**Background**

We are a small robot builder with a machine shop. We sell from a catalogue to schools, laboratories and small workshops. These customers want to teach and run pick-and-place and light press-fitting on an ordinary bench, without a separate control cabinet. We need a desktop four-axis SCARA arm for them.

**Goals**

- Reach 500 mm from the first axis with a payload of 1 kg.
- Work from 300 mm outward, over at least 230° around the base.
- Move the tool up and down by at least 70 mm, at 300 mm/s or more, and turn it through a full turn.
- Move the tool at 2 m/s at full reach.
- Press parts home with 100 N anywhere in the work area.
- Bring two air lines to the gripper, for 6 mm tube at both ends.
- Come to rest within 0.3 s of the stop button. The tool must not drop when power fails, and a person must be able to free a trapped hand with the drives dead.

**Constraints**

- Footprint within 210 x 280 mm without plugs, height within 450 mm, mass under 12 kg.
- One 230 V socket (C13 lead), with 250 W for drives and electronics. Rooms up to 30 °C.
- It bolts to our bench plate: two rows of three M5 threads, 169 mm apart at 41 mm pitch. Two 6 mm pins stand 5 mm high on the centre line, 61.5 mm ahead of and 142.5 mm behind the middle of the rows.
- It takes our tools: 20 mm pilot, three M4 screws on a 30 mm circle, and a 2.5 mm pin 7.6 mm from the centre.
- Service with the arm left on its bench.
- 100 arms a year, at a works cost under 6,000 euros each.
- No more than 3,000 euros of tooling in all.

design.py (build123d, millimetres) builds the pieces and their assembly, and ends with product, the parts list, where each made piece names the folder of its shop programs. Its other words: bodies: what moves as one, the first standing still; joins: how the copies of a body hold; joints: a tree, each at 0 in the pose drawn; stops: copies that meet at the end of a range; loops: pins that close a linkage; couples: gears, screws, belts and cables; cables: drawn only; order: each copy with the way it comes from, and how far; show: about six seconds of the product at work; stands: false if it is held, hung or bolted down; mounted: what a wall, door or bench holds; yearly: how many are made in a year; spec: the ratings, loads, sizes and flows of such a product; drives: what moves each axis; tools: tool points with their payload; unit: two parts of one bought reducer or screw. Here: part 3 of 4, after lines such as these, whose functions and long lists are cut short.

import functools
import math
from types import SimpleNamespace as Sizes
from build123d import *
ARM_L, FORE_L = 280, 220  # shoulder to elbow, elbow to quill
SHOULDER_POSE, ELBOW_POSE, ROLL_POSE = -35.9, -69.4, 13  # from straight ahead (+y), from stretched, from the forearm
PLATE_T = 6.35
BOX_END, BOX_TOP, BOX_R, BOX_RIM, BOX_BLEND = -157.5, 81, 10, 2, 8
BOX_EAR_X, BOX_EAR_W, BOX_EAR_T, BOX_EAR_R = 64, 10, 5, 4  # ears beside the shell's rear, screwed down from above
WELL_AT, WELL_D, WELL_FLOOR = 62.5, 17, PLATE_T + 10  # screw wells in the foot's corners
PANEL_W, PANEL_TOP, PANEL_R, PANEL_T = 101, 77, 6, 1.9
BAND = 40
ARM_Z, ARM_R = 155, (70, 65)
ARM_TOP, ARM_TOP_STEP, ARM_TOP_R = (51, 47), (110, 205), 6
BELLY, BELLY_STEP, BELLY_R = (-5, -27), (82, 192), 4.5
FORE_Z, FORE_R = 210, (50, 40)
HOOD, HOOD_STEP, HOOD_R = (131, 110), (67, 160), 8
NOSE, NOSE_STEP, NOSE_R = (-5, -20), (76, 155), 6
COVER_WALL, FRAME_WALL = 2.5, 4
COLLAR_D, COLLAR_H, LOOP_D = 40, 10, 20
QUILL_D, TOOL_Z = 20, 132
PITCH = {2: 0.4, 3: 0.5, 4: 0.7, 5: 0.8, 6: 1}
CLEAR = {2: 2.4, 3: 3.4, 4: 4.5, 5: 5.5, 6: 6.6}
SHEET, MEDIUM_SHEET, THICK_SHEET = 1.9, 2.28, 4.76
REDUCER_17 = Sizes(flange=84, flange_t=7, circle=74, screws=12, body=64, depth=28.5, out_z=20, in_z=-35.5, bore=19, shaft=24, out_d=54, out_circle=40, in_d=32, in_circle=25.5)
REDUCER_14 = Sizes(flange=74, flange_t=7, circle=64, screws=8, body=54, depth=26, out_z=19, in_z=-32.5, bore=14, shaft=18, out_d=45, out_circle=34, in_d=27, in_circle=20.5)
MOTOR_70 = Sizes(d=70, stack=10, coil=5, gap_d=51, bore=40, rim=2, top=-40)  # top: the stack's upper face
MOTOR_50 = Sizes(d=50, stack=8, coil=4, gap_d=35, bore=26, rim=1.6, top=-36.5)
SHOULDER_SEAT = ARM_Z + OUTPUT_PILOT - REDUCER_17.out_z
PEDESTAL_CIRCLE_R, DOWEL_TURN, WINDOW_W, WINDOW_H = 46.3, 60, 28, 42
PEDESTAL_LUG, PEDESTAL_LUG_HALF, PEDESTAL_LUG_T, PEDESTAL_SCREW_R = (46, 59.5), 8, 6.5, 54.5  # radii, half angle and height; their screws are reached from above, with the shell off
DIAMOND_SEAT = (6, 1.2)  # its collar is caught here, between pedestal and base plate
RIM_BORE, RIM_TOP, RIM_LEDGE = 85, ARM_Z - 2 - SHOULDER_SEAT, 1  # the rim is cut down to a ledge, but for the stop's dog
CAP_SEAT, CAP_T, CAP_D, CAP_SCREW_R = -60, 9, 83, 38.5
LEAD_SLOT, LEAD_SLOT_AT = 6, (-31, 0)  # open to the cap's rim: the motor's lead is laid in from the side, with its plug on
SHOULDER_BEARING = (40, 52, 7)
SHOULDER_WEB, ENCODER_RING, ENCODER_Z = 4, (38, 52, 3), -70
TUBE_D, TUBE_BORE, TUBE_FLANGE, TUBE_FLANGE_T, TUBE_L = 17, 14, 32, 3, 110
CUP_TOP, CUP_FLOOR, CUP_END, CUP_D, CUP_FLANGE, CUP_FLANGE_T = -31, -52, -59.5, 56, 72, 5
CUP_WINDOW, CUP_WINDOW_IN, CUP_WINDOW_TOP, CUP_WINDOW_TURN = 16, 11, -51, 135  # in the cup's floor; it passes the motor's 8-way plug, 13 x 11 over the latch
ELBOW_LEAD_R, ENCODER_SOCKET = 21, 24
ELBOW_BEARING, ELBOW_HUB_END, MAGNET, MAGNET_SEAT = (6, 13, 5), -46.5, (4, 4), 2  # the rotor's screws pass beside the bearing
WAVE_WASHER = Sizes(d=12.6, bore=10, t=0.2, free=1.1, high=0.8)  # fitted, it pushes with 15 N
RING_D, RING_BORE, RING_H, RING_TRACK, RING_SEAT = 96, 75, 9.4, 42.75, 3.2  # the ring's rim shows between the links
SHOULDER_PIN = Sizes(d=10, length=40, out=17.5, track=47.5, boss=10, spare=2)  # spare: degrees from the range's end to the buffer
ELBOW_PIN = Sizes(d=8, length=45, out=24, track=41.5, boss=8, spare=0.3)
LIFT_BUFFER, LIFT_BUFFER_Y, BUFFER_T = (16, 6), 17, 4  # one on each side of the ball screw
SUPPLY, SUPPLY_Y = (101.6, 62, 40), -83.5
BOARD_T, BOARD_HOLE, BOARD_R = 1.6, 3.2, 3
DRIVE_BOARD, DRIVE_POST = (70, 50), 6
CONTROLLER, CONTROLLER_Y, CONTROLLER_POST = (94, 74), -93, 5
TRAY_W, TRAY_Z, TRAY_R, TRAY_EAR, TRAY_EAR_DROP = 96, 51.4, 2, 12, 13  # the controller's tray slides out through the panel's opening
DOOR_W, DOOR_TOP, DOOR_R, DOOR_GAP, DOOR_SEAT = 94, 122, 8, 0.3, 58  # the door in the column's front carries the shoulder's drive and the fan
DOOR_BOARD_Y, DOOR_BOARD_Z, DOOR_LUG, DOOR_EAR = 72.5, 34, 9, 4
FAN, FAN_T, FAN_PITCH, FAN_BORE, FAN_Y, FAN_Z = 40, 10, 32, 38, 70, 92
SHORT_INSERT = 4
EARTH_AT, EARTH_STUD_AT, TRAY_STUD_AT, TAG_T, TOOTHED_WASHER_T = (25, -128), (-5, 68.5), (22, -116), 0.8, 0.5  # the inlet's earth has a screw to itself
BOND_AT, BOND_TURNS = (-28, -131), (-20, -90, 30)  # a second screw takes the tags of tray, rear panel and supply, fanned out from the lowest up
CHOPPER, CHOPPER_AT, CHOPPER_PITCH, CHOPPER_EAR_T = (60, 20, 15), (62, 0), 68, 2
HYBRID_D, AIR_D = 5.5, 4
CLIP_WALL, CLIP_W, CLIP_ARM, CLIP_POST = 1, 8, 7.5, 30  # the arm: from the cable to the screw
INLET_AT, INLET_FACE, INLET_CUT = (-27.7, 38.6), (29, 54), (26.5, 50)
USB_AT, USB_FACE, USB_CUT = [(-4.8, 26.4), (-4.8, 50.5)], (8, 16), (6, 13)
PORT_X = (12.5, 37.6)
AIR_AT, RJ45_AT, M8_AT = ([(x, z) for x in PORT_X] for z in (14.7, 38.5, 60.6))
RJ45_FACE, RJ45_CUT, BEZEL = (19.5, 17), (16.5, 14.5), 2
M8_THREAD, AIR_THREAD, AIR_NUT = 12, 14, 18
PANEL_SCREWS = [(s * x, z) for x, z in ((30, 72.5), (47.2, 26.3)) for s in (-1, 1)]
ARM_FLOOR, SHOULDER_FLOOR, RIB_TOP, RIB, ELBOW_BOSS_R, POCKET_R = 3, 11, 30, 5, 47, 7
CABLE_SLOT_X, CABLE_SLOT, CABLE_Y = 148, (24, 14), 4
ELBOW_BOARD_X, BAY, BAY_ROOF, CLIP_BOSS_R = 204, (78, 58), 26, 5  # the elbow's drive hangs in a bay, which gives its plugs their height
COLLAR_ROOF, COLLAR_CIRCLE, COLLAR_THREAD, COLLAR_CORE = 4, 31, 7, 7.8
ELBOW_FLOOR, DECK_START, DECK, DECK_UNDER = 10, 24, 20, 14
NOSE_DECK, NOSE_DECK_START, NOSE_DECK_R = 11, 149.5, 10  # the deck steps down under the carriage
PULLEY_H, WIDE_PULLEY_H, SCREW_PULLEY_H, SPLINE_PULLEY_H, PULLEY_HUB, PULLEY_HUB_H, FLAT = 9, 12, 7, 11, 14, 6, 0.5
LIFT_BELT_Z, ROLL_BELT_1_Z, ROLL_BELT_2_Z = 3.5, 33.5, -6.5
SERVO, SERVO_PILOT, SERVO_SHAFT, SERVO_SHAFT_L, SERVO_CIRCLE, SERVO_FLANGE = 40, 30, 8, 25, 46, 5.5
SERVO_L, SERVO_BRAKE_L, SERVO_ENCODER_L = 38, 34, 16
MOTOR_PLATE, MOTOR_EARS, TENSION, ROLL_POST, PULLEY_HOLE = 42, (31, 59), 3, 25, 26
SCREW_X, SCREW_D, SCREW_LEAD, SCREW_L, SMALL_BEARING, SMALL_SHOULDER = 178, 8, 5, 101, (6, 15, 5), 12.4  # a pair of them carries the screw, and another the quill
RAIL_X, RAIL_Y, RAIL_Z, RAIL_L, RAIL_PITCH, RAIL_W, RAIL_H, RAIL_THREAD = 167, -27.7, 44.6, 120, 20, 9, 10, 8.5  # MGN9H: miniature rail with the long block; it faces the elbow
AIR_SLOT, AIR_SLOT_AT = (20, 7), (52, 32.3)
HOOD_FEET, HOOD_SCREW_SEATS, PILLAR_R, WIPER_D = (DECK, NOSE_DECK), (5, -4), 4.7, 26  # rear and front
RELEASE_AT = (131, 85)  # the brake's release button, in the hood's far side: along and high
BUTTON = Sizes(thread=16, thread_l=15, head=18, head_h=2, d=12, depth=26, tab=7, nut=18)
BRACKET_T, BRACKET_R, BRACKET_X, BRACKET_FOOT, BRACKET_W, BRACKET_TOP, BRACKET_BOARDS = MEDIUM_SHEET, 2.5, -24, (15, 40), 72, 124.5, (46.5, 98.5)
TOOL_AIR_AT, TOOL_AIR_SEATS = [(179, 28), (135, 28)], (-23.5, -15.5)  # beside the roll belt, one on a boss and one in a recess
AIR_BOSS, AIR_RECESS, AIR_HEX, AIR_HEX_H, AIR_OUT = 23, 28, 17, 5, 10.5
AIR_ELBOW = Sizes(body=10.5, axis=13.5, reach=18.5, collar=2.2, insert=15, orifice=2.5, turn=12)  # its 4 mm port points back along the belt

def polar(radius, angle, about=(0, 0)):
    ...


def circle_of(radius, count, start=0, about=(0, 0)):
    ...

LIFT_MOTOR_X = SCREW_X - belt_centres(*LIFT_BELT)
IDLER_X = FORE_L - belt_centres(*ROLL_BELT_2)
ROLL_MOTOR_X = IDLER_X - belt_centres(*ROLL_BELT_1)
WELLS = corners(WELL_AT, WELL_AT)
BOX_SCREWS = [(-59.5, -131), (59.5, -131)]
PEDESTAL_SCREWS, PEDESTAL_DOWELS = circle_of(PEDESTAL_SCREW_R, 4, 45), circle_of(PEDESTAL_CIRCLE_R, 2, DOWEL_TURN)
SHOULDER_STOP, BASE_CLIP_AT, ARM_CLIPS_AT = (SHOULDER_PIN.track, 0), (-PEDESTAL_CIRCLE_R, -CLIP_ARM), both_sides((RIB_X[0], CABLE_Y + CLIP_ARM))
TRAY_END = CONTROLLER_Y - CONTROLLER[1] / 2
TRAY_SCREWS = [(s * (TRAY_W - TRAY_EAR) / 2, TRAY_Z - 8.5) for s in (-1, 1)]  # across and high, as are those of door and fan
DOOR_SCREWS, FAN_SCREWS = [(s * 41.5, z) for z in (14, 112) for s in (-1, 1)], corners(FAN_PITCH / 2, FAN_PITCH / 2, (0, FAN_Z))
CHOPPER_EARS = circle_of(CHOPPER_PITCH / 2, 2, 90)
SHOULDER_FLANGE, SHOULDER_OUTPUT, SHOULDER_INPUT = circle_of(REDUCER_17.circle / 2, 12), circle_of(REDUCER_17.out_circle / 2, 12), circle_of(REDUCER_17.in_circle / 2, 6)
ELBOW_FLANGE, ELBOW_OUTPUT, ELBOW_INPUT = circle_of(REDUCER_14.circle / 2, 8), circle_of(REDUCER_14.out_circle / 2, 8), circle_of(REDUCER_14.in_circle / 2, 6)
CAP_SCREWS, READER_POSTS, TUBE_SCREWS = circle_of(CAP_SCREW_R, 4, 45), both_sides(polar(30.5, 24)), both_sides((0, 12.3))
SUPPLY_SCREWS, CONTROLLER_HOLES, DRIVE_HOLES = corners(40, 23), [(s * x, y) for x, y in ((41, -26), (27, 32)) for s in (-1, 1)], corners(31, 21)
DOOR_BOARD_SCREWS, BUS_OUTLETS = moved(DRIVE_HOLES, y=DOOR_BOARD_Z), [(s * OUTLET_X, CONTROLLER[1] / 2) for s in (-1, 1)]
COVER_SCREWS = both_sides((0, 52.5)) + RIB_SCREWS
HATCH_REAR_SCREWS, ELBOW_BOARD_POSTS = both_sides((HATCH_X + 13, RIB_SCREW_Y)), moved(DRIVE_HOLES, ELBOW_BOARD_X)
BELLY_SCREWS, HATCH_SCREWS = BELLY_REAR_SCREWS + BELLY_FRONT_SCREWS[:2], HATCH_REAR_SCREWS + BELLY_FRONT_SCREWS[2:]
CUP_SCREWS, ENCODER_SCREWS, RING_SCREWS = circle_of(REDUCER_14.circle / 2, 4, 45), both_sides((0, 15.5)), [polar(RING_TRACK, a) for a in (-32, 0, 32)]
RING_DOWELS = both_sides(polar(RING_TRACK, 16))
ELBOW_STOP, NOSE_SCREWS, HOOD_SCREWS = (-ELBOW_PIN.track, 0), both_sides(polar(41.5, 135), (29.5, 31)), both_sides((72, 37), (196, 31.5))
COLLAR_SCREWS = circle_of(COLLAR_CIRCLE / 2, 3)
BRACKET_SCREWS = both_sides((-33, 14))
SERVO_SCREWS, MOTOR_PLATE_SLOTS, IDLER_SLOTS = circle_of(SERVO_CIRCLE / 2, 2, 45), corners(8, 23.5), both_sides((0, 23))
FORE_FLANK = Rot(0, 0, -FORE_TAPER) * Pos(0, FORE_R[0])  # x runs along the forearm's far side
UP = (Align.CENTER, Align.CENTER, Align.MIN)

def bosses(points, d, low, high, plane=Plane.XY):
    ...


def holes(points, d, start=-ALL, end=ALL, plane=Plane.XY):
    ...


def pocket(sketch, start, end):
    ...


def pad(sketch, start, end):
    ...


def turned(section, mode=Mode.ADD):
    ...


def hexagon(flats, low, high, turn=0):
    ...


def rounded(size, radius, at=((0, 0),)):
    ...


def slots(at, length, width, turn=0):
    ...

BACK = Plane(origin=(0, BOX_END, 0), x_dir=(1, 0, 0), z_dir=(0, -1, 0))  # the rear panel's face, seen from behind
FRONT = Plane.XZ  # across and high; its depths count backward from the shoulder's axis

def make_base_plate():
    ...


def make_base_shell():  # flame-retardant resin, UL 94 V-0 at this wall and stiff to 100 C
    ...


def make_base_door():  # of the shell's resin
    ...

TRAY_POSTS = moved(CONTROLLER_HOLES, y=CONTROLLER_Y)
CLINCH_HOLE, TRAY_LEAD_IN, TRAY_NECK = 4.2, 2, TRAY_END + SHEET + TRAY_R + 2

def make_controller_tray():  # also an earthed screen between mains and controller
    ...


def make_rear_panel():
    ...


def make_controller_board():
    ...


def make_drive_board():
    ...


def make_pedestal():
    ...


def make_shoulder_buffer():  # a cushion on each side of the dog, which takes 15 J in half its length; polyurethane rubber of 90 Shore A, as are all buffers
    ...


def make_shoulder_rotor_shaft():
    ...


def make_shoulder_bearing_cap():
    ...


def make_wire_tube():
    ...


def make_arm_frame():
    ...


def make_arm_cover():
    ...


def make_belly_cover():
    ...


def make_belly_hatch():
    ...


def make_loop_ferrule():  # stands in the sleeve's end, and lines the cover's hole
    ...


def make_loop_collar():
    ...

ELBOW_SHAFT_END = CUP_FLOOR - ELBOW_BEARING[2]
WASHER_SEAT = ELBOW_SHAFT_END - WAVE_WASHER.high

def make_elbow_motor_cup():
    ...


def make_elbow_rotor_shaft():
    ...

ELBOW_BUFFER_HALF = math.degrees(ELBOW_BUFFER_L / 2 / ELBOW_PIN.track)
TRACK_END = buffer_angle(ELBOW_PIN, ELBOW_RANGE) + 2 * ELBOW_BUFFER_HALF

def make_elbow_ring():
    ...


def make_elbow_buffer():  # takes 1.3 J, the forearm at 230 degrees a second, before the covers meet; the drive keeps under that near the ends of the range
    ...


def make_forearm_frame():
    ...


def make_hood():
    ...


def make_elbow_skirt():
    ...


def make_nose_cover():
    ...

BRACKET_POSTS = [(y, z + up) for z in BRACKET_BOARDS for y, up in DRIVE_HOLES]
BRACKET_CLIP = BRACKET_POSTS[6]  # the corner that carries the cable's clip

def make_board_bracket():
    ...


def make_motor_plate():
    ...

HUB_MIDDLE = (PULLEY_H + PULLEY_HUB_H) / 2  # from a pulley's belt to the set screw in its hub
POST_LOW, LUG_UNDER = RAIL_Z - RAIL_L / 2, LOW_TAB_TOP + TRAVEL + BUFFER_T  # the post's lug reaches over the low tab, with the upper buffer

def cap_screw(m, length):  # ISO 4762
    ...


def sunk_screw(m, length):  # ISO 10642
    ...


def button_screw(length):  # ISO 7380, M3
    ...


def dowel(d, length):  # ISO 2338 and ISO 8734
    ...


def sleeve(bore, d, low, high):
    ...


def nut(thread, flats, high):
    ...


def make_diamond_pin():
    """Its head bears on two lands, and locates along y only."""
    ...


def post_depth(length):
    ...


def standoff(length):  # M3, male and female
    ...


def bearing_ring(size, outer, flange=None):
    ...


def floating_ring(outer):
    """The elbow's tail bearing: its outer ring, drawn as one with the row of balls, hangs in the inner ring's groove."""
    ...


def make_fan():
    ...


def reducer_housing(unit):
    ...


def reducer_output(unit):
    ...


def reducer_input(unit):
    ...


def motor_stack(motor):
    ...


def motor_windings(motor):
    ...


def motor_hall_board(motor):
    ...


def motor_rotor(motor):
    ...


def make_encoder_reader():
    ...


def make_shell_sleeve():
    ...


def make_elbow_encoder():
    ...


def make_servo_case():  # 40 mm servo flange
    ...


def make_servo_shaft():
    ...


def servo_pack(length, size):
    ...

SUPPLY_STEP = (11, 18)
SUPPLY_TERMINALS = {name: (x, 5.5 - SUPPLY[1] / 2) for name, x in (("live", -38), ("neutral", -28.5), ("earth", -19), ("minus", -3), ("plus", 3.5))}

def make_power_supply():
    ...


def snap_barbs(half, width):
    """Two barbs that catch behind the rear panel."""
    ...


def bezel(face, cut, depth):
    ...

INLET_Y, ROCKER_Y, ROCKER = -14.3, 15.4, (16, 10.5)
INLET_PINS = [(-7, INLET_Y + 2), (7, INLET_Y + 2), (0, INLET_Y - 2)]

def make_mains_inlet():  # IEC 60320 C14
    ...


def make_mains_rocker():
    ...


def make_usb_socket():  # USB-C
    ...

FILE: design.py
def make_rj45_socket():  # RJ45
    with BuildPart() as socket:
        bezel(rounded(RJ45_FACE, 2), rounded((RJ45_CUT[0] - 0.1, RJ45_CUT[1] - 0.1), 0.5), 20)
        chamfer(socket.edges().group_by(Axis.Z)[-1], 0.9)
        snap_barbs(RJ45_CUT[0] / 2, 6)
        for size, y in (((11.9, 6.9), -1.7), ((6.3, 3), 2), ((4.1, 3), 3.6)):
            pocket(rounded(size, 0.1, [(0, y)]), BEZEL, BEZEL - 14)
        pad(rounded((0.45, 0.8), 0.1, [(1.02 * (k - 3.5), -4.9) for k in range(8)]), BEZEL - 14, BEZEL - 1.5)  # contacts
    return socket.part


@functools.cache
def make_m8_socket():  # M8, A-coded, three poles
    with BuildPart() as socket:
        add(nut(8, 15.5, 3))
        turned([(4, 7.5), (5.8, 7.5, 0.6), (5.8, 2.5), (M8_THREAD / 2, 2.5), (M8_THREAD / 2, -9), (4, -9)])
    return socket.part


@functools.cache
def make_m8_contacts():
    with BuildPart() as contacts:
        turned([(0, 7), (3.2, 7), (3.2, 0), (4, 0), (4, -14), (0, -14)])
        holes(circle_of(1.7, 3, 45)[:1] + [polar(1.7, 135), polar(1.7, 225)], 1.1, 7, 0)
    return contacts.part


AIR_END = -PANEL_T - 13


def make_air_bulkhead():  # for 6 mm tube outside, 4 mm inside
    thread = AIR_THREAD / 2
    with BuildPart() as fitting:
        turned([(3, 10.5), (5, 10.5, 0.4), (5, 8.8), (4, 8.8), (4, 8), (thread, 8, 0.8), (thread, -PANEL_T - 5), (5, -PANEL_T - 5), (5, AIR_END, 0.5), (2.05, AIR_END), (2.05, -3), (3, -3)])
        hexagon(16, -PANEL_T - 5, -PANEL_T)
        holes([(0, 0)], 4.1)
        holes([(0, 0)], 6, -3, 11)
    return fitting.part


def make_tool_air_elbow():  # for 6 mm tube outside, 4 mm inside; it stands on the cover's inner face
    thread, head, e = AIR_THREAD / 2, COVER_WALL + AIR_HEX_H, AIR_ELBOW
    port, axis = Plane.YZ.rotated((0, 0, 180 + e.turn)), [(0, e.axis)]
    with BuildPart() as fitting:
        turned([(0, COVER_WALL), (thread, COVER_WALL), (thread, -8, 0.8), (4, -8), (4, -8.8), (5, -8.8), (5, -AIR_OUT, 0.4), (0, -AIR_OUT)])
        hexagon(AIR_HEX, COVER_WALL, head)
        bosses([(0, 0)], e.body, head, e.axis + e.body / 2 + 0.5)
        chamfer(fitting.edges().group_by(Axis.Z)[-1], 0.4)
        bosses(axis, e.body - 0.5, 0, e.reach - e.collar, port)
        bosses(axis, 5.9, 0, e.reach, port)
        bosses(axis, 8, e.reach - e.collar / 2, e.reach, port)  # release collar
        holes([(0, 0)], 6, -AIR_OUT, e.insert - AIR_OUT)
        holes([(0, 0)], e.orifice, 0, e.axis + e.orifice)
        holes(axis, e.orifice, 0, e.reach, port)
        holes(axis, AIR_D + 0.1, e.reach - e.insert, e.reach, port)
    return fitting.part


BUTTON_TABS = [(x, y) for x in (-4, 0, 4) for y in (-2.5, 2.5)]  # each pole: normally closed, common, normally open


def make_release_button():
    with BuildPart() as body:
        turned([(0, BUTTON.head_h), (BUTTON.head / 2, BUTTON.head_h, 0.8), (BUTTON.head / 2, 0), (BUTTON.thread / 2, 0), (BUTTON.thread / 2, -BUTTON.thread_l),
                (BUTTON.thread / 2 - 1, -BUTTON.thread_l), (BUTTON.thread / 2 - 1, -BUTTON.depth), (0, -BUTTON.depth)])
        pad(rounded((0.5, 2.8), 0.1, BUTTON_TABS), -BUTTON.depth, -BUTTON.depth - BUTTON.tab)
        holes([(0, 0)], BUTTON.d + 0.4, BUTTON.head_h, 0)
        bosses([(0, 0)], BUTTON.d, 0, BUTTON.head_h + 0.3)
    return body.part


def make_wave_washer():  # three waves, at its free height
    wave = (WAVE_WASHER.free - WAVE_WASHER.t) / 2
    rims = [Edge.make_spline([(*polar(d / 2, a), wave + wave * math.cos(math.radians(3 * a))) for a in range(0, 360, 10)], periodic=True) for d in (WAVE_WASHER.bore, WAVE_WASHER.d)]
    with BuildPart() as washer:
        extrude(Face.make_surface_from_curves(*rims), amount=WAVE_WASHER.t, dir=(0, 0, 1))
    return washer.part


CLIP_AXIS = CLIP_WALL + HYBRID_D / 2


@functools.cache
def make_cable_clip():  # about its screw
    with BuildPart() as clip:
        with BuildSketch(Plane.XZ):
            with Locations((-CLIP_ARM, 0)):
                Rectangle(CLIP_ARM + 4, 2 * CLIP_WALL, align=Align.MIN)
            with Locations((-CLIP_ARM, CLIP_AXIS)):
                Circle(CLIP_AXIS)
                Circle(HYBRID_D / 2, mode=Mode.SUBTRACT)
        extrude(amount=CLIP_W / 2, both=True)
        holes([(0, 0)], CLEAR[3])
    return clip.part


def make_brake_chopper():
    with BuildPart() as chopper:
        pad(rounded(CHOPPER[1::-1], 1.5), 0, CHOPPER[2])
        pad(slots([(0, 0)], CHOPPER_PITCH + 9, 9, 90), 0, CHOPPER_EAR_T)
        holes(CHOPPER_EARS, CLEAR[3])
    return chopper.part


STUD_FLANGE_T = 1


def make_earth_stud():  # ISO 13918 PT, M4 x 10
    with BuildPart() as stud:
        turned([(0, 0), (2.75, 0), (2.75, STUD_FLANGE_T, 0.25), (1.77, STUD_FLANGE_T), (1.77, 2), (2, 2), (2, 10, 0.4), (0, 10)])
    return stud.part


def make_earth_tag():
    with BuildPart() as tag:
        pad(slots([(5, 0)], 18, 8), 0, TAG_T)
        holes([(0, 0)], 4.3)
    return tag.part


BASE, OVER = Location(), Rot(180, 0, 0)
SHOULDER = Pos(0, 0, SHOULDER_SEAT)
ARM = Pos(0, 0, ARM_Z) * Rot(0, 0, 90 + SHOULDER_POSE)
SHOULDER_OUT = SHOULDER * Rot(0, 0, 90 + SHOULDER_POSE)
ELBOW = ARM * Pos(ARM_L, 0, BAND)
ELBOW_OUT = ELBOW * Rot(0, 0, ELBOW_POSE)
FORE = ELBOW_OUT * Pos(0, 0, FORE_Z - ARM_Z - BAND)
PANEL = BACK.location
LIFT_SERVO, ROLL_SERVO = FORE * Pos(LIFT_MOTOR_X, 0, DECK + THICK_SHEET), FORE * Pos(ROLL_MOTOR_X, 0, DECK + ROLL_POST + THICK_SHEET)
IDLER, SCREW, SPLINE = FORE * Pos(IDLER_X, 0), FORE * Pos(SCREW_X, 0), FORE * Pos(FORE_L, 0)
QUILL = SPLINE * Rot(0, 0, ROLL_POSE)
RAIL = FORE * Pos(RAIL_X, RAIL_Y, RAIL_Z) * Rot(0, -90, 0)
SIDEWAYS = FORE * Plane.YZ.location
SUPPLY_AT = Pos(0, SUPPLY_Y, PLATE_T)
CONTROLLER_AT = Pos(0, CONTROLLER_Y, TRAY_Z + CONTROLLER_POST)
DOOR = FRONT.location
SHOULDER_BOARD, FAN_AT = DOOR * Pos(0, DOOR_BOARD_Z, -DOOR_BOARD_Y), DOOR * Pos(0, FAN_Z, -FAN_Y)
ELBOW_BOARD = ARM * Pos(ELBOW_BOARD_X, 0, BAY_ROOF - DRIVE_POST) * OVER
CLINCH_L = 8
LIFT_BOARD, ROLL_BOARD = (SIDEWAYS * Pos(0, z, BRACKET_X + CLINCH_L) for z in BRACKET_BOARDS)
READER_Z = CAP_SEAT - CAP_T - DRIVE_POST - BOARD_T
LIFT_PULLEY, SCREW_PULLEY = FORE * Pos(LIFT_MOTOR_X, 0, LIFT_BELT_Z), SCREW * Pos(0, 0, LIFT_BELT_Z)
ROLL_PULLEY, IDLER_UPPER, IDLER_LOWER = FORE * Pos(ROLL_MOTOR_X, 0, ROLL_BELT_1_Z), IDLER * Pos(0, 0, ROLL_BELT_1_Z), IDLER * Pos(0, 0, ROLL_BELT_2_Z)
EARTH_SCREW, EARTH_STUD = Pos(*EARTH_AT, PLATE_T) * Rot(0, 0, 180), PANEL * Pos(*EARTH_STUD_AT, -PANEL_T) * Rot(0, 180, 0)
TRAY_STUD = Pos(*TRAY_STUD_AT, TRAY_Z) * Rot(0, 0, -90) * OVER
BOND_SCREW, BOND_STACK = Pos(*BOND_AT, PLATE_T), len(BOND_TURNS) * TAG_T
BOND_TAGS = [BOND_SCREW * Pos(0, 0, k * TAG_T) * Rot(0, 0, turn) for k, turn in enumerate(BOND_TURNS)]
BASE_CLIP = Pos(*BASE_CLIP_AT, PLATE_T + DRIVE_POST) * Rot(0, 0, -90)
ARM_CLIPS = [ARM * Pos(x, y, RIB_TOP) * Rot(0, 0, math.copysign(90, y)) for x, y in ARM_CLIPS_AT]
ELBOW_BUFFERS = [ELBOW * Rot(0, 0, 180 + s * (TRACK_END - ELBOW_BUFFER_HALF)) * Pos(0, 0, RIB_TOP - BAND) for s in (-1, 1)]
LIFT_BUFFERS = [FORE * Pos(SCREW_X, LIFT_BUFFER_Y, NOSE_DECK), FORE * Pos(SCREW_X, -LIFT_BUFFER_Y, LUG_UNDER - BUFFER_T)]
HOOD_CLIP = SIDEWAYS * Pos(*BRACKET_CLIP, BRACKET_X + CLINCH_L + BOARD_T + CLIP_POST)
TOOL_AIR = [FORE * Pos(x, y, z) for (x, y), z in zip(TOOL_AIR_AT, TOOL_AIR_SEATS)]
RELEASE = FORE * FORE_FLANK * Pos(RELEASE_AT[0], 0, RELEASE_AT[1]) * Rot(-90, 0, 0)


def at(frame, points, z=0, turn=BASE):
    return [frame * Pos(x, y, z) * turn for x, y in points]


def on_flat(wheel, shaft, length, z=HUB_MIDDLE):
    """Where a pulley's set screw stands when its tip is on the shaft's flat."""
    return wheel * Pos(shaft / 2 - FLAT + length, 0, z) * Rot(0, 90, 0)


def point(frame, x=0, y=0, z=0):
    return [round(v, 3) for v in (frame * Pos(x, y, z)).position]


# ================================================================ cables and tubes
LOOP = [(0, 213), (2, 245), (9, 277), (26, 308), (64, 340), (107, 360), (175, 379.5), (223, 386), (255, 383.5), (275, 371), (ARM_L, 345)]  # along the arm, over the table
LANE, AIR_LANE, RELEASE_LANE, BEND = 2.9, 4.4, 4, 3.05  # the bend: radius over diameter
WIRE_D, LEAD_D, SLEEVED_D = 2.2, 1.4, 2.8
MICRO_FIT, SMALL_PLUG = (9, 17.5), (4.5, 8)  # over the board: the upright header, and the same with its plug in it
BUS_IN, BUS_OUT, MOTOR_PLUG, ENCODER_PLUG, BRAKE_PLUG, FAN_PLUG = (29, 7), (29, -7), (-29.5, 0), (15, 21), (4, -20.5), (2.5, 21)  # on a drive board
OUTLET_Z = BOARD_T + 4  # the controller's outlets and its inlet lie flat
POWER_PINS = {"minus": (-1, -CONTROLLER[1] / 2), "plus": (2.96, -CONTROLLER[1] / 2)}
USB_PLUGS, LAN_PLUGS, M8_PLUGS = [(-27, -32), (-14, -32)], [(15, -32), (29, -32)], [(14, -23), (31, -23)]
RELEASE_PLUG, RELEASE_PLUG_H = (-6.4, -32), 7  # on the controller
SLACK_Z, AIR_SLACK_Z = 122, 85  # the loops in the column, which let tray, panel and door come out


def way(body, frame, *points):
    return [(body, Vector(point(frame, *p))) for p in points]


def loop_way(outward=0, sideways=0):
    """Along the braided loop, so far off its middle line."""
    line = Edge.make_spline([Vector(x, sideways, z - ARM_Z) for x, z in LOOP], tangents=[Vector(0, 0, 1), Vector(0, 0, -1)], scale=False)
    return way("arm", ARM, *[tuple(line @ (k / 60) + (line % (k / 60)).cross(Vector(0, 1, 0)) * outward) for k in range(61)])


def cable(d, finish, corners_on_way):
    """A cable along straight runs, bent at each corner to a radius of a little over three diameters."""
    through = [corners_on_way[0]]
    for (_, a), (body, b), (_, c) in zip(corners_on_way, corners_on_way[1:], corners_on_way[2:]):
        u, v = (a - b).normalized(), (c - b).normalized()
        turn = 180 - u.get_angle(v)
        if turn < 25:
            through.append((body, b))
            continue
        run = min(BEND * d * math.tan(math.radians(turn / 2)), (through[-1][1] - b).length - 0.5, (c - b).length - 0.5)
        arc = Edge.make_tangent_arc(b + u * run, -u, b + v * run)
        through += [(body, arc @ t) for t in ((0, 0.25, 0.5, 0.75, 1) if turn > 50 else (0, 0.5, 1))]
    through.append(corners_on_way[-1])
    filled = [through[0]]
    for body, p in through[1:]:  # points along the long runs keep them straight
        start = filled[-1][1]
        count = math.ceil((p - start).length / (5 * d + 4))
        filled += [(body, start + (p - start) * (k / count)) for k in range(1, count + 1)]
    return {"d": d, "finish": finish, "through": [[body, [round(v, 2) for v in p]] for body, p in filled]}


def plugged(body, board, plug, d, heights=MICRO_FIT):
    """Straight down into a plug, after a full bend above it."""
    return way(body, board, (*plug, BOARD_T + heights[1] + BEND * d), (*plug, BOARD_T + heights[0]))


def through_shoulder(lane, z):
    """From a window of the pedestal up the wire tube."""
    return way("base", BASE, (*point(ARM, *lane)[:2], z)) + way("arm", ARM, (*lane, -40), (*lane, 0))


def air_line(k):
    s, x, e = (-1, 1)[k], PORT_X[1 - k], AIR_ELBOW
    z, over, down, side = AIR_AT[0][1], (PLATE_T + SUPPLY[2] + TRAY_Z) / 2, AIR_SLOT_AT[0] - 4.5 - 2.5 * s, AIR_SLOT_AT[1]
    in_hood = ([(22, 27, 115), (down, side, 112), (down, side, 9), (70, 22, 8), (100, 13, 9), (122, 17, 4)],
               [(18, 28, 108), (down, side, 106), (down, side, 4), (66, 24, 3), (86, 22, 4)])[k]
    port = [(*polar(r, 180 + e.turn), e.axis) for r in (e.reach + 5, e.reach - 2)]
    return cable(AIR_D, "blue plastic", way("base", BASE, (x, BOX_END - AIR_END - 2, z), (x, -123, z), (min(x, 31), -123, over), (min(x, 31), -100, over), (-s * 24, -68, over),
                                            (-s * 59, -37, over), (-s * 59, -37, AIR_SLACK_Z), (-s * 61, -9, AIR_SLACK_Z), (-s * 61, -9, 31))
                 + through_shoulder((0, s * AIR_LANE), 31) + loop_way(0, s * AIR_LANE) + way("arm", ARM, (ARM_L, s * AIR_LANE, FORE_Z - ARM_Z + 114 - s))
                 + way("forearm", FORE, *in_hood) + way("forearm", TOOL_AIR[k], *port))


def mains_wires():
    """With loops, so that rear panel and tray are wired outside the base. Live and neutral lie in glass-fibre sleeves, under the shell's roof."""
    top = SUPPLY_STEP[1] + 5
    live, neutral, earth = ((INLET_AT[0] + x, INLET_AT[1] + y) for x, y in INLET_PINS)
    wires = []
    for (x, z), pole, colour, loop in ((live, "live", "brown", [(-34, -120.5, 45), (-4, -127.5, 40), (-4, -107, 42), (-38, -109, 42)]),
                                       (neutral, "neutral", "blue", [(-20.5, -120.5, 44), (4, -123.5, 44), (4, -104.5, 38), (-28.5, -109, 38.5)])):
        wires.append(cable(SLEEVED_D, colour + " plastic", way("base", PANEL, (x, z, -28), (x, z, -37)) + way("base", BASE, *loop) + way("base", SUPPLY_AT, (*SUPPLY_TERMINALS[pole], top))))
    to_tray, to_panel, to_supply = (way("base", tag, (12, 0, 1.9), (reach, 0, 1.9)) for tag, reach in zip(BOND_TAGS, (22, 19.5, 22.5)))
    return wires + [cable(WIRE_D, "green plastic", earth_way) for earth_way in (
        way("base", PANEL, (*earth, -28), (*earth, -36)) + way("base", BOND_SCREW, (-20, 10, 16), (-20, 13, 2), (22, 14, 2)) + way("base", EARTH_SCREW, (20, 0, 1.9), (12, 0, 1.9)),
        to_supply + way("base", SUPPLY_AT, (-15, -40, top), (*SUPPLY_TERMINALS["earth"], top)),
        to_panel + way("base", BOND_SCREW, (-18.5, -19.5, 2.7), (-18.5, -10, 62)) + way("base", EARTH_STUD, (12, 0, 14), (12, 0, STUD_FLANGE_T + 1.9)),
        to_tray + way("base", BOND_SCREW, (72, -6, 1.9), (72, 12, 1.9), (50, 12, 1.9), (50, 12, 22), (50, -8, 25))
        + way("base", TRAY_STUD, (23, 0, STUD_FLANGE_T + 1.9), (12, 0, STUD_FLANGE_T + 1.9)))]


def panel_leads():
    """Each lies in a loop over the controller; it is plugged in while the tray is half out."""
    leads = []
    for (x, z), depth, plug, d, lane, high, reach in zip(USB_AT + RJ45_AT + M8_AT, (14, 14, 20, 20, 14, 14), USB_PLUGS + LAN_PLUGS + M8_PLUGS, 4 * [LEAD_D] + 2 * [WIRE_D],
                                                         (-10, -4, 24.5, 43, -4, 47), (19, 15, 19.5, 19.5, 16.5, 16.5), (0, -10, 0, 0, 0, 0)):
        rise = (lane if d == LEAD_D else x, -39, high)
        leads.append(cable(d, "grey plastic", way("base", PANEL, (x, z, -depth), (x, z, -depth - BEND * d - 1))
                           + way("base", CONTROLLER_AT, rise, (lane, reach, high), (plug[0], reach, high), (*plug, high), (*plug, BOARD_T + SMALL_PLUG[0]))))
    return leads


def brake_leads():
    """The coil hangs on the release button, which takes it from its drive to the standing supply; their loops let the hood come off."""
    to_drive, to_coil, to_supply = (way("forearm", RELEASE, (x, 0, -BUTTON.depth - BUTTON.tab), (x, 0, -reach)) for x, reach in ((-4, 67), (0, 72), (4, 67.5)))
    lane, (x, y), brake = (-RELEASE_LANE, 0), RELEASE_PLUG, SERVO_L + 10
    return [cable(WIRE_D, "red rubber", run) for run in (
        to_drive + way("forearm", FORE, (126, -23, 67), (20, -23, 67), (14, -8, 50)) + plugged("forearm", LIFT_BOARD, BRAKE_PLUG, WIRE_D, SMALL_PLUG),
        to_coil + way("forearm", FORE, (130, -28, 56), (100, -26, 72), (19, -23, 72)) + way("forearm", LIFT_SERVO, (-SERVO / 2 - 10, 0, brake), (-SERVO / 2, 0, brake)),
        way("base", CONTROLLER_AT, (x, y, BOARD_T + RELEASE_PLUG_H), (x, y, 17.5), (-12, 20, 16.5)) + way("base", BASE, (-34, -48, 74), (-42, -34, 105), (-57, -9, 112), (-58, 22, 105), (-58, 7, 22))
        + through_shoulder(lane, 22) + loop_way(RELEASE_LANE) + way("arm", ARM, (ARM_L + RELEASE_LANE, 0, FORE_Z - ARM_Z + 121))
        + way("forearm", FORE, (17, 6, 121), (34, -24, 119), (134, -17, 102)) + to_supply[::-1])]


def all_cables():
    cables = [{"d": LOOP_D, "finish": "#151a22 fabric", "through": [[body, [round(v, 2) for v in p]] for body, p in loop_way()]}, air_line(0), air_line(1), *mains_wires(), *panel_leads(), *brake_leads()]
    for pole, colour in (("minus", "black"), ("plus", "red")):
        (x, y), terminal = POWER_PINS[pole], way("base", SUPPLY_AT, (SUPPLY_TERMINALS[pole][0], -40, SUPPLY_STEP[1] + 5), (*SUPPLY_TERMINALS[pole], SUPPLY_STEP[1] + 5))
        cables.append(cable(WIRE_D, colour + " plastic", way("base", CONTROLLER_AT, (x, y + 10, OUTLET_Z), (x, y - 10, OUTLET_Z), (x, y - 10, -27)) + terminal))
    # power and bus to the drives; through shoulder and loop they are loose PTFE cores in a sleeve, made for twisting, and run free between their clips
    to_door, to_arm = (way("base", CONTROLLER_AT, (*outlet, OUTLET_Z), (outlet[0], outlet[1] + 20, OUTLET_Z)) + way("base", BASE, (s * 50, -29, 85), (s * 50, -33, SLACK_Z))
                       for outlet, s in zip(BUS_OUTLETS[::-1], (1, -1)))
    low, high = point(BASE_CLIP, 0, 0, CLIP_AXIS)[2], RIB_TOP + CLIP_AXIS
    there, back = (way("arm", ARM, (LANE, 0, high), (36, s * 10, high), (68, s * CABLE_Y, high), (134, s * CABLE_Y, high), (160, s * 6, -16)) + plugged("arm", ELBOW_BOARD, plug, HYBRID_D)
                   for s, plug in ((-1, BUS_IN), (1, BUS_OUT)))
    cables += [
        cable(HYBRID_D, "grey rubber", to_door + way("base", BASE, (69, 0, SLACK_Z), (64, 35, 41)) + plugged("base", SHOULDER_BOARD, BUS_IN, HYBRID_D)),
        cable(HYBRID_D, "grey rubber", to_arm + way("base", BASE, (-69, 0, SLACK_Z), (-69, 0, low), (-38, 0, low)) + through_shoulder((LANE, 0), low) + there),
        cable(HYBRID_D, "grey rubber", back[::-1] + loop_way(-LANE) + way("arm", ARM, (ARM_L - LANE, 0, 172)) + way("forearm", HOOD_CLIP, (-CLIP_ARM, 15, CLIP_AXIS), (-CLIP_ARM, -6, CLIP_AXIS))
              + plugged("forearm", LIFT_BOARD, BUS_IN, HYBRID_D)),
        cable(4, "grey rubber", way("base", Pos(*CHOPPER_AT, PLATE_T), (5, -20, CHOPPER[2]), (5, -20, 50), (5, 15, 28)) + way("base", BASE, (58, 44, 27)) + plugged("base", SHOULDER_BOARD, BUS_OUT, 4)),
        cable(4, "grey rubber", way("forearm", LIFT_BOARD, (*BUS_OUT, BOARD_T + MICRO_FIT[0]), (*BUS_OUT, 45)) + way("forearm", ROLL_BOARD, (*BUS_OUT, 45), (*BUS_OUT, BOARD_T + MICRO_FIT[0]))),
    ]
    # motors, encoders and the fan
    coils, elbow_coils = (motor.top - motor.stack - motor.coil for motor in (MOTOR_70, MOTOR_50))
    under_cup = [(*polar(r, CUP_WINDOW_TURN), elbow_coils - 1.2 - drop) for r, drop in ((ELBOW_LEAD_R, 0), (ELBOW_LEAD_R, 12.7), (42, 12.7))]
    side, encoder = SERVO / 2, SERVO_L + SERVO_BRAKE_L + 8
    cables += [
        cable(4.5, "orange rubber", way("base", SHOULDER, (*LEAD_SLOT_AT, coils - 1.2), (*LEAD_SLOT_AT, -95)) + way("base", BASE, (-65, 9, 41), (-65, 9, AIR_SLACK_Z), (-60, 39, AIR_SLACK_Z), (-60, 39, DOOR_BOARD_Z))
              + plugged("base", SHOULDER_BOARD, MOTOR_PLUG, 4.5)),
        cable(WIRE_D, "green rubber", way("base", SHOULDER, (32, 0, READER_Z - 4), (32, 0, READER_Z - 15)) + way("base", BASE, (55, 8, 44), (56, 10, AIR_SLACK_Z), (46, 32, AIR_SLACK_Z), (40, 50, 55))
              + plugged("base", SHOULDER_BOARD, ENCODER_PLUG, WIRE_D, SMALL_PLUG)),
        *[cable(1, colour + " plastic", way("base", FAN_AT, (x - 12, -17.5, FAN_T), (x - 12, -17.5, FAN_T + 5))
                + way("base", SHOULDER_BOARD * Pos(x, 0), (*FAN_PLUG, 17.5), (*FAN_PLUG, BOARD_T + SMALL_PLUG[0]))) for x, colour in ((-0.6, "red"), (0.6, "black"))],
        cable(4, "orange rubber", way("arm", ELBOW, *under_cup, (-70, 24, -56), (-106, 26, -51)) + plugged("arm", ELBOW_BOARD, MOTOR_PLUG, 4)),
        cable(WIRE_D, "green rubber", way("arm", ELBOW, (-ENCODER_SOCKET, 0, CUP_END - 2), (-ENCODER_SOCKET - 9, 0, CUP_END - 2), (-48, -21, CUP_END + 4))
              + way("arm", ELBOW_BOARD, (*ENCODER_PLUG, 34), (*ENCODER_PLUG, BOARD_T + SMALL_PLUG[0]))),
        cable(3.2, "orange rubber", way("forearm", LIFT_SERVO, (-side, -14, 18), (-side - 7, -14, 18)) + way("forearm", LIFT_BOARD, (*MOTOR_PLUG, 26), (*MOTOR_PLUG, BOARD_T + MICRO_FIT[0]))),
        cable(WIRE_D, "green rubber", way("forearm", LIFT_SERVO, (-side, 0, encoder), (-side - 10, 0, encoder)) + plugged("forearm", LIFT_BOARD, ENCODER_PLUG, WIRE_D, SMALL_PLUG)),
        cable(3.2, "orange rubber", way("forearm", ROLL_SERVO, (12, -side, 28), (12, -side - 14, 28), (-16, -side - 3.5, 34), (-50, -side - 4.5, 46)) + plugged("forearm", ROLL_BOARD, MOTOR_PLUG, 3.2)),
        cable(WIRE_D, "green rubber", way("forearm", ROLL_SERVO, (-4, side, SERVO_L + 8), (-4, side + 9.5, SERVO_L + 8), (-22, side + 3.5, SERVO_L + 18), (-45, side + 3, 70)) + plugged("forearm", ROLL_BOARD, ENCODER_PLUG, WIRE_D, SMALL_PLUG)),
    ]
    return cables


# ================================================================ words for the product
def copies(name, first, last=None):
    return [f"{name}-{k}" for k in range(first, (last or first) + 1)]


def made(name, material, finish, **more):
    return {"folder": name.lower().replace(" ", "_"), "material": material, "finish": finish, **more}


def unit(name, material, finish, grams, *threads, **more):
    return {"bought": name, "material": material, "finish": finish, "grams": grams, **({"threads": [t for some in threads for t in some]} if threads else {}), **more}


def thread(male, d, start, end, points=((0, 0),), pitch=None):
    return [{"male": male, "d": d, "pitch": pitch or PITCH[d], "from": [x, y, start], "to": [x, y, end]} for x, y in points]


def hub_thread(bore, z=HUB_MIDDLE):
    return [{"male": False, "d": 3, "pitch": PITCH[3], "from": [PULLEY_HUB / 2, 0, z], "to": [bore / 2, 0, z]}]


def hardened_pin(pin):
    return unit(f"hardened dowel pin {pin.d} m6 x {pin.length}, steel, ISO 8734", "hardened steel, 60 HRC", "ground steel", round(0.00616 * pin.d**2 * pin.length, 1))


def post_threads(length):
    return thread(True, 3, -0.75, -6) + thread(False, 3, length, length - post_depth(length))


def put(names, come_from, travel):
    return {"put": names, "from": come_from, "travel": travel}


def wound(names):
    return {"put": names, "in_place": "wound"}

def heading(frame, x, y, z):
    return [round(a - b, 5) for a, b in zip((frame * Pos(x, y, z)).position, frame.position)]


def hinge(name, on, frame, **more):
    return {"name": name, "type": "hinge", "on": on, "moves": more.pop("moves", name), "at": point(frame), "axis": ABOVE, **more}


ABOVE, BELOW, BEHIND, INSIDE, AHEAD, ASTERN = [0, 0, 1], [0, 0, -1], [0, -1, 0], [0, 1, 0], heading(FORE, 1, 0, 0), heading(FORE, -1, 0, 0)
ALUMINIUM, BLACK_PRINT, BLACK_METAL = "aluminium 6061-T6", "#1b1b1b plastic", "#222222 anodised"
STRAIN_WAVE_17, STRAIN_WAVE_14 = "strain wave reducer, hollow unit 17, 50 to 1, 16 N m, bore 19", "strain wave reducer, hollow unit 14, 50 to 1, 5.4 N m, bore 14"
TORQUE_70 = "frameless servo motor kit 70 x 10, bore 40, 48 V, 0.75 N m, Hall sensors, one sheathed lead"
TORQUE_50 = "frameless servo motor kit 50 x 8, bore 26, 48 V, 0.25 N m, Hall sensors, one sheathed lead"
ABSOLUTE = "batteryless multiturn absolute"  # all four encoders keep their count without power, and talk BiSS-C over RS-422
RING_ENCODER, AXIS_ENCODER = f"{ABSOLUTE} magnetic ring encoder 52, 18 bit, 5 V, BiSS-C", f"{ABSOLUTE} on-axis magnetic encoder, 17 bit, 5 V, BiSS-C"
LIFT_MOTOR = f"brushless servo motor 40 mm, 48 V 50 W, 0.16 N m, with 48 V spring brake 0.35 N m, varistor on its coil, and {ABSOLUTE} encoder, 17 bit, BiSS-C"
ROLL_MOTOR = f"brushless servo motor 40 mm, 48 V 50 W, 0.16 N m, with {ABSOLUTE} encoder, 17 bit, BiSS-C"
BALL_SCREW, BALL_SPLINE = "ball screw and nut 8 x 5, thread 101 long, ends machined, hex socket 3 in the top, 1.2 kN", "ball spline 20, blackened shaft 128 long with machined ends, short flanged nut 30 x 36"
PROFILE_RAIL = "profile rail and carriage miniature 9, long, 120 long, 2.55 kN"
SMALL_PAIR = "angular contact ball bearing 719/6, 6 x 15 x 5, of a pair ground for preload"
DOUBLE_ROW = "double-row angular contact ball bearing 3806, 30 x 42 x 10, 5.8 kN"
INLET, M8_SOCKET = "IEC appliance inlet with switch and fuse T4A, C14, 10 A, snap-in, white", "M8 panel socket, 3 poles, front mounting M12x1"


if __name__ == "__main__":
    assembly = Compound(children=[
        BASE * make_base_plate(),  # Base plate-1
        BASE * make_base_shell(),  # Base shell-1
        *[place * make_shell_sleeve() for place in at(BASE, WELLS)],  # Shell sleeve
        *[place * cap_screw(6, 16) for place in at(BASE, WELLS, WELL_FLOOR)],  # Shell screw
        *[place * cap_screw(3, 10) for place in at(BASE, BOX_SCREWS, PLATE_T + BOX_EAR_T)],  # Box screw
        PANEL * make_rear_panel(),  # Rear panel-1
        *[place * sleeve(2, 3, -4, 0) for place in at(PANEL, PANEL_SCREWS, -PANEL_T)],  # Panel insert
        *[place * sunk_screw(2, 6) for place in at(PANEL, PANEL_SCREWS)],  # Panel screw
        PANEL * Pos(*INLET_AT) * make_mains_inlet(),  # Mains inlet-1
        PANEL * Pos(*INLET_AT) * Pos(0, ROCKER_Y) * make_mains_rocker(),  # Mains rocker-1
        *[place * make_usb_socket() for place in at(PANEL, USB_AT)],  # USB socket
        *[place * make_rj45_socket() for place in at(PANEL, RJ45_AT)],  # RJ45 socket
        PANEL * Pos(*M8_AT[0]) * make_m8_socket(),  # Signal socket-1
        PANEL * Pos(*M8_AT[0]) * make_m8_contacts(),  # Signal socket contacts-1
        PANEL * Pos(*M8_AT[1]) * make_m8_socket(),  # Stop socket-1
        PANEL * Pos(*M8_AT[1]) * make_m8_contacts(),  # Stop socket contacts-1
        *[place * nut(M8_THREAD, 15, 2.5) for place in at(PANEL, M8_AT, -PANEL_T - 2.5)],  # Socket nut
        *[place * make_air_bulkhead() for place in at(PANEL, AIR_AT)],  # Air bulkhead
        *[place * nut(AIR_THREAD, AIR_NUT, 5) for place in at(PANEL, AIR_AT)],  # Air bulkhead nut
        SUPPLY_AT * make_power_supply(),  # Power supply-1
        *[place * sunk_screw(3, 10) for place in at(Pos(0, SUPPLY_Y), SUPPLY_SCREWS, 0, OVER)],  # Sunk screw
        EARTH_SCREW * make_earth_tag(),  # Earth tag-1
        EARTH_SCREW * Pos(0, 0, TAG_T) * sleeve(4.3, 8, 0, TOOTHED_WASHER_T),  # Toothed washer-1
        EARTH_SCREW * Pos(0, 0, TAG_T + TOOTHED_WASHER_T) * cap_screw(4, 6),  # Earth screw-1
        EARTH_STUD * make_earth_stud(),  # Earth stud-1
        EARTH_STUD * Pos(0, 0, STUD_FLANGE_T) * make_earth_tag(),  # Earth tag-2
        EARTH_STUD * Pos(0, 0, STUD_FLANGE_T + TAG_T) * sleeve(4.3, 8, 0, TOOTHED_WASHER_T),  # Toothed washer-2
        EARTH_STUD * Pos(0, 0, STUD_FLANGE_T + TAG_T + TOOTHED_WASHER_T) * nut(4, 7, 3.2),  # Earth nut-1
        TRAY_STUD * make_earth_stud(),  # Earth stud-2
        TRAY_STUD * Pos(0, 0, STUD_FLANGE_T) * make_earth_tag(),  # Earth tag-3
        TRAY_STUD * Pos(0, 0, STUD_FLANGE_T + TAG_T) * sleeve(4.3, 8, 0, TOOTHED_WASHER_T),  # Toothed washer-3
        TRAY_STUD * Pos(0, 0, STUD_FLANGE_T + TAG_T + TOOTHED_WASHER_T) * nut(4, 7, 3.2),  # Earth nut-2
        *[place * make_earth_tag() for place in BOND_TAGS],  # Earth tag
        BOND_SCREW * Pos(0, 0, BOND_STACK) * sleeve(4.3, 8, 0, TOOTHED_WASHER_T),  # Toothed washer-4
        BOND_SCREW * Pos(0, 0, BOND_STACK + TOOTHED_WASHER_T) * cap_screw(4, 8),  # Bonding screw-1
        Pos(*CHOPPER_AT, PLATE_T) * make_brake_chopper(),  # Brake chopper-1
        *[place * cap_screw(3, 8) for place in at(Pos(*CHOPPER_AT), CHOPPER_EARS, PLATE_T + CHOPPER_EAR_T)],  # Short screw
        BASE * make_controller_tray(),  # Controller tray-1
        *[place * sleeve(3, CLINCH_HOLE, 0, CONTROLLER_POST) for place in at(BASE, TRAY_POSTS, TRAY_Z)],  # Tray standoff
        *[place * sleeve(3, 4, -6, 0) for place in at(DOOR, TRAY_SCREWS, -TRAY_END - SHEET)],  # Cover insert
        *[place * button_screw(8) for place in at(DOOR, TRAY_SCREWS, -TRAY_END)],  # Retaining screw
        CONTROLLER_AT * make_controller_board(),  # Controller board-1
        *[place * button_screw(5) for place in at(CONTROLLER_AT, CONTROLLER_HOLES, BOARD_T)],  # Board screw
        BASE * make_base_door(),  # Base door-1
        *[place * sleeve(3, 4, -6, 0) for place in at(DOOR, DOOR_SCREWS, -DOOR_SEAT, OVER)],  # Cover insert
        *[place * cap_screw(3, 10) for place in at(DOOR, DOOR_SCREWS, -DOOR_SEAT - DOOR_EAR, OVER)],  # Output screw
        *[place * sleeve(3, 4, -SHORT_INSERT, 0) for place in at(DOOR, DOOR_BOARD_SCREWS, -DOOR_BOARD_Y) + at(DOOR, FAN_SCREWS, -FAN_Y)],  # Short insert
        SHOULDER_BOARD * make_drive_board(),  # Drive board-1
        *[place * button_screw(5) for place in at(SHOULDER_BOARD, DRIVE_HOLES, BOARD_T)],  # Board screw
        FAN_AT * make_fan(),  # Fan-1
        *[place * button_screw(14) for place in at(DOOR, FAN_SCREWS, FAN_T - FAN_Y)],  # Fan screw
        BASE_CLIP * Pos(0, 0, -DRIVE_POST) * standoff(DRIVE_POST),  # Board post-1
        *[place * make_cable_clip() for place in [BASE_CLIP, *ARM_CLIPS, HOOD_CLIP]],  # Cable clip
        *[place * button_screw(6) for place in [seat_at * Pos(0, 0, 2 * CLIP_WALL) for seat_at in [BASE_CLIP, *ARM_CLIPS, HOOD_CLIP]]],  # Clip screw
        SHOULDER * make_pedestal(),  # Pedestal-1
        Pos(*PEDESTAL_DOWELS[0], 1) * dowel(4, 10),  # Pedestal dowel-1
        Pos(*PEDESTAL_DOWELS[1], PLATE_T + DIAMOND_SEAT[1]) * Rot(0, 0, DOWEL_TURN) * make_diamond_pin(),  # Pedestal diamond pin-1
        *[place * cap_screw(4, 12) for place in at(BASE, PEDESTAL_SCREWS, PLATE_T + PEDESTAL_LUG_T)],  # Pedestal screw
        SHOULDER * Pos(0, 0, RIM_LEDGE) * Rot(0, 0, -90) * make_shoulder_buffer(),  # Shoulder buffer-1
        SHOULDER * reducer_housing(REDUCER_17),  # Shoulder reducer housing-1
        SHOULDER_OUT * reducer_output(REDUCER_17),  # Shoulder reducer output-1
        SHOULDER * reducer_input(REDUCER_17),  # Shoulder reducer input-1
        *[place * cap_screw(3, 14) for place in at(SHOULDER, SHOULDER_FLANGE, REDUCER_17.flange_t)],  # Reducer screw
        SHOULDER * motor_stack(MOTOR_70),  # Shoulder stator-1
        SHOULDER * motor_windings(MOTOR_70),  # Shoulder windings-1
        SHOULDER * motor_hall_board(MOTOR_70),  # Shoulder Hall board-1
        SHOULDER * motor_rotor(MOTOR_70),  # Shoulder rotor-1
        SHOULDER * make_shoulder_rotor_shaft(),  # Shoulder rotor shaft-1
        *[place * cap_screw(3, 8) for place in at(SHOULDER, SHOULDER_INPUT, REDUCER_17.in_z - SHOULDER_WEB, OVER)],  # Short screw
        SHOULDER * make_shoulder_bearing_cap(),  # Shoulder bearing cap-1
        SHOULDER * Pos(0, 0, CAP_SEAT - SHOULDER_BEARING[2]) * bearing_ring(SHOULDER_BEARING, True),  # Shoulder rotor bearing outer ring-1
        SHOULDER * Pos(0, 0, CAP_SEAT - SHOULDER_BEARING[2]) * bearing_ring(SHOULDER_BEARING, False),  # Shoulder rotor bearing inner ring-1
        *[place * cap_screw(3, 16) for place in at(SHOULDER, CAP_SCREWS, CAP_SEAT - CAP_T, OVER)],  # Long screw
        SHOULDER * sleeve(*ENCODER_RING[:2], ENCODER_Z - ENCODER_RING[2], ENCODER_Z),  # Shoulder encoder ring-1
        *[place * standoff(DRIVE_POST) for place in at(SHOULDER, READER_POSTS, CAP_SEAT - CAP_T, OVER)],  # Board post
        SHOULDER * Pos(0, 0, READER_Z) * make_encoder_reader(),  # Shoulder encoder reader-1
        *[place * button_screw(5) for place in at(SHOULDER, READER_POSTS, READER_Z, OVER)],  # Board screw
        ARM * make_arm_frame(),  # Arm frame-1
        ARM * Pos(*SHOULDER_STOP, -SHOULDER_PIN.out) * dowel(SHOULDER_PIN.d, SHOULDER_PIN.length),  # Shoulder stop pin-1
        *[place * cap_screw(3, 14) for place in at(ARM, SHOULDER_OUTPUT, SHOULDER_FLOOR)],  # Reducer screw
        ARM * Pos(0, 0, SHOULDER_FLOOR) * make_wire_tube(),  # Wire tube-1
        *[place * cap_screw(3, 8) for place in at(ARM, TUBE_SCREWS, SHOULDER_FLOOR + TUBE_FLANGE_T)],  # Short screw
        ARM * make_arm_cover(),  # Arm cover-1
        *[place * sunk_screw(4, 30) for place in at(ARM, COVER_SCREWS[:4], ARM_TOP[0])],  # Arm cover screw
        *[place * sunk_screw(4, 25) for place in at(ARM, COVER_SCREWS[4:], ARM_TOP[1])],  # Arm cover short screw
        ARM * make_belly_cover(),  # Belly cover-1
        *[place * sunk_screw(3, 10) for place in at(ARM, BELLY_SCREWS, BELLY[0], OVER)],  # Sunk screw
        ARM * make_belly_hatch(),  # Belly hatch-1
        *[place * sunk_screw(3, 10) for place in at(ARM, HATCH_SCREWS, BELLY[0], OVER)],  # Sunk screw
        ARM * Pos(0, 0, ARM_TOP[0]) * make_loop_ferrule(),  # Loop ferrule-1
        ARM * Pos(0, 0, ARM_TOP[0]) * make_loop_collar(),  # Loop collar-1
        *[place * button_screw(10) for place in at(ARM, COLLAR_SCREWS, ARM_TOP[0] - COLLAR_ROOF, OVER)],  # Collar screw
        ELBOW * reducer_housing(REDUCER_14),  # Elbow reducer housing-1
        ELBOW_OUT * reducer_output(REDUCER_14),  # Elbow reducer output-1
        ELBOW * reducer_input(REDUCER_14),  # Elbow reducer input-1
        *[place * cap_screw(3, 14) for place in at(ELBOW, ELBOW_FLANGE, REDUCER_14.flange_t)],  # Reducer screw
        ELBOW * motor_stack(MOTOR_50),  # Elbow stator-1
        ELBOW * motor_windings(MOTOR_50),  # Elbow windings-1
        ELBOW * motor_hall_board(MOTOR_50),  # Elbow Hall board-1
        ELBOW * motor_rotor(MOTOR_50),  # Elbow rotor-1
        ELBOW * make_elbow_rotor_shaft(),  # Elbow rotor shaft-1
        *[place * cap_screw(3, 18) for place in at(ELBOW, ELBOW_INPUT, ELBOW_HUB_END, OVER)],  # Elbow rotor screw
        ELBOW * make_elbow_motor_cup(),  # Elbow motor cup-1
        ELBOW * Pos(0, 0, WASHER_SEAT) * make_wave_washer(),  # Elbow wave washer-1
        *[place * cap_screw(3, 12) for place in at(ELBOW, CUP_SCREWS, -BAND - CUP_FLANGE_T, OVER)],  # Mount screw
        ELBOW * Pos(0, 0, ELBOW_SHAFT_END) * floating_ring(True),  # Elbow rotor bearing outer ring-1
        ELBOW * Pos(0, 0, ELBOW_SHAFT_END) * floating_ring(False),  # Elbow rotor bearing inner ring-1
        ELBOW * Pos(0, 0, ELBOW_SHAFT_END + MAGNET_SEAT - MAGNET[1]) * Cylinder(MAGNET[0] / 2, MAGNET[1], align=UP),  # Elbow encoder magnet-1
        ELBOW * Pos(0, 0, CUP_END) * make_elbow_encoder(),  # Elbow encoder-1
        *[place * cap_screw(2, 6) for place in at(ELBOW, ENCODER_SCREWS, CUP_END - 2, OVER)],  # Encoder screw
        ELBOW * make_elbow_ring(),  # Elbow ring-1
        *[place * dowel(4, 10) for place in at(ELBOW, RING_DOWELS, -5)],  # Ring dowel
        *[place * cap_screw(3, 10) for place in at(ELBOW, RING_SCREWS, RING_SEAT)],  # Output screw
        *[place * make_elbow_buffer() for place in ELBOW_BUFFERS],  # Elbow buffer
        *[place * standoff(DRIVE_POST) for place in at(ARM, ELBOW_BOARD_POSTS, BAY_ROOF, OVER)],  # Board post
        ELBOW_BOARD * make_drive_board(),  # Drive board-2
        *[place * button_screw(5) for place in at(ELBOW_BOARD, DRIVE_HOLES, BOARD_T)],  # Board screw
        FORE * make_forearm_frame(),  # Forearm frame-1
        *[place * cap_screw(3, 10) for place in at(FORE, ELBOW_OUTPUT, ELBOW_FLOOR)],  # Output screw
        FORE * Pos(*ELBOW_STOP, -ELBOW_PIN.out) * dowel(ELBOW_PIN.d, ELBOW_PIN.length),  # Elbow stop pin-1
        FORE * make_hood(),  # Hood-1
        *[place * sleeve(3, 4, -6, 0) for place in at(FORE, HOOD_SCREWS[:2], HOOD_FEET[0], OVER) + at(FORE, HOOD_SCREWS[2:], HOOD_FEET[1], OVER)],  # Cover insert
        *[place * cap_screw(3, 20) for place in at(FORE, HOOD_SCREWS[:2], HOOD_SCREW_SEATS[0], OVER) + at(FORE, HOOD_SCREWS[2:], HOOD_SCREW_SEATS[1], OVER)],  # Hood screw
        RELEASE * make_release_button(),  # Brake release button-1
        RELEASE * Pos(0, 0, -COVER_WALL - 3) * nut(BUTTON.thread, BUTTON.nut, 3),  # Brake release nut-1
        FORE * Pos(0, 0, HOOD[0]) * make_loop_collar(),  # Loop collar-2
        *[place * button_screw(10) for place in at(FORE, COLLAR_SCREWS, HOOD[0] - COLLAR_ROOF, OVER)],  # Collar screw
        FORE * Pos(0, 0, HOOD[0]) * make_loop_ferrule(),  # Loop ferrule-2
        FORE * make_nose_cover(),  # Nose cover-1
        FORE * make_elbow_skirt(),  # Elbow skirt-1
        *[place * sunk_screw(3, 10) for place in at(FORE, NOSE_SCREWS, NOSE[0], OVER)],  # Sunk screw
        SPLINE * sleeve(QUILL_D - 0.4, WIPER_D, NOSE[1], NOSE[1] + COVER_WALL),  # Quill wiper-1
        *[place * make_tool_air_elbow() for place in TOOL_AIR],  # Tool air elbow
        *[place * nut(AIR_THREAD, AIR_NUT, 5) for place in [seat_at * OVER for seat_at in TOOL_AIR]],  # Tool air nut
        FORE * make_board_bracket(),  # Board bracket-1
        *[place * cap_screw(4, 10) for place in at(FORE, BRACKET_SCREWS, ELBOW_FLOOR + BRACKET_T)],  # Bracket screw
        *[place * sleeve(3, CLINCH_HOLE, 0, CLINCH_L) for place in at(SIDEWAYS, BRACKET_POSTS, BRACKET_X)],  # Clinch standoff
        LIFT_BOARD * make_drive_board(),  # Drive board-3
        ROLL_BOARD * make_drive_board(),  # Drive board-4
        *[place * button_screw(5) for place in at(SIDEWAYS, [p for p in BRACKET_POSTS if p != BRACKET_CLIP], BRACKET_X + CLINCH_L + BOARD_T)],  # Board screw
        HOOD_CLIP * Pos(0, 0, -CLIP_POST) * standoff(CLIP_POST),  # Clip post-1
        LIFT_SERVO * Pos(0, 0, -THICK_SHEET) * make_motor_plate(),  # Motor plate-1
        *[place * cap_screw(3, 10) for place in at(LIFT_SERVO, MOTOR_PLATE_SLOTS)],  # Output screw
        LIFT_SERVO * make_servo_case(),  # Lift motor-1
        LIFT_SERVO * make_servo_shaft(),  # Lift motor shaft-1
        LIFT_SERVO * Pos(0, 0, SERVO_L) * servo_pack(SERVO_BRAKE_L, SERVO),  # Lift brake-1
        LIFT_SERVO * Pos(0, 0, SERVO_L + SERVO_BRAKE_L) * servo_pack(SERVO_ENCODER_L, SERVO),  # Lift motor encoder-1
        *[place * cap_screw(4, 10) for place in at(LIFT_SERVO, SERVO_SCREWS, SERVO_FLANGE)],  # Bracket screw
        ROLL_SERVO * Pos(0, 0, -THICK_SHEET) * make_motor_plate(),  # Motor plate-2
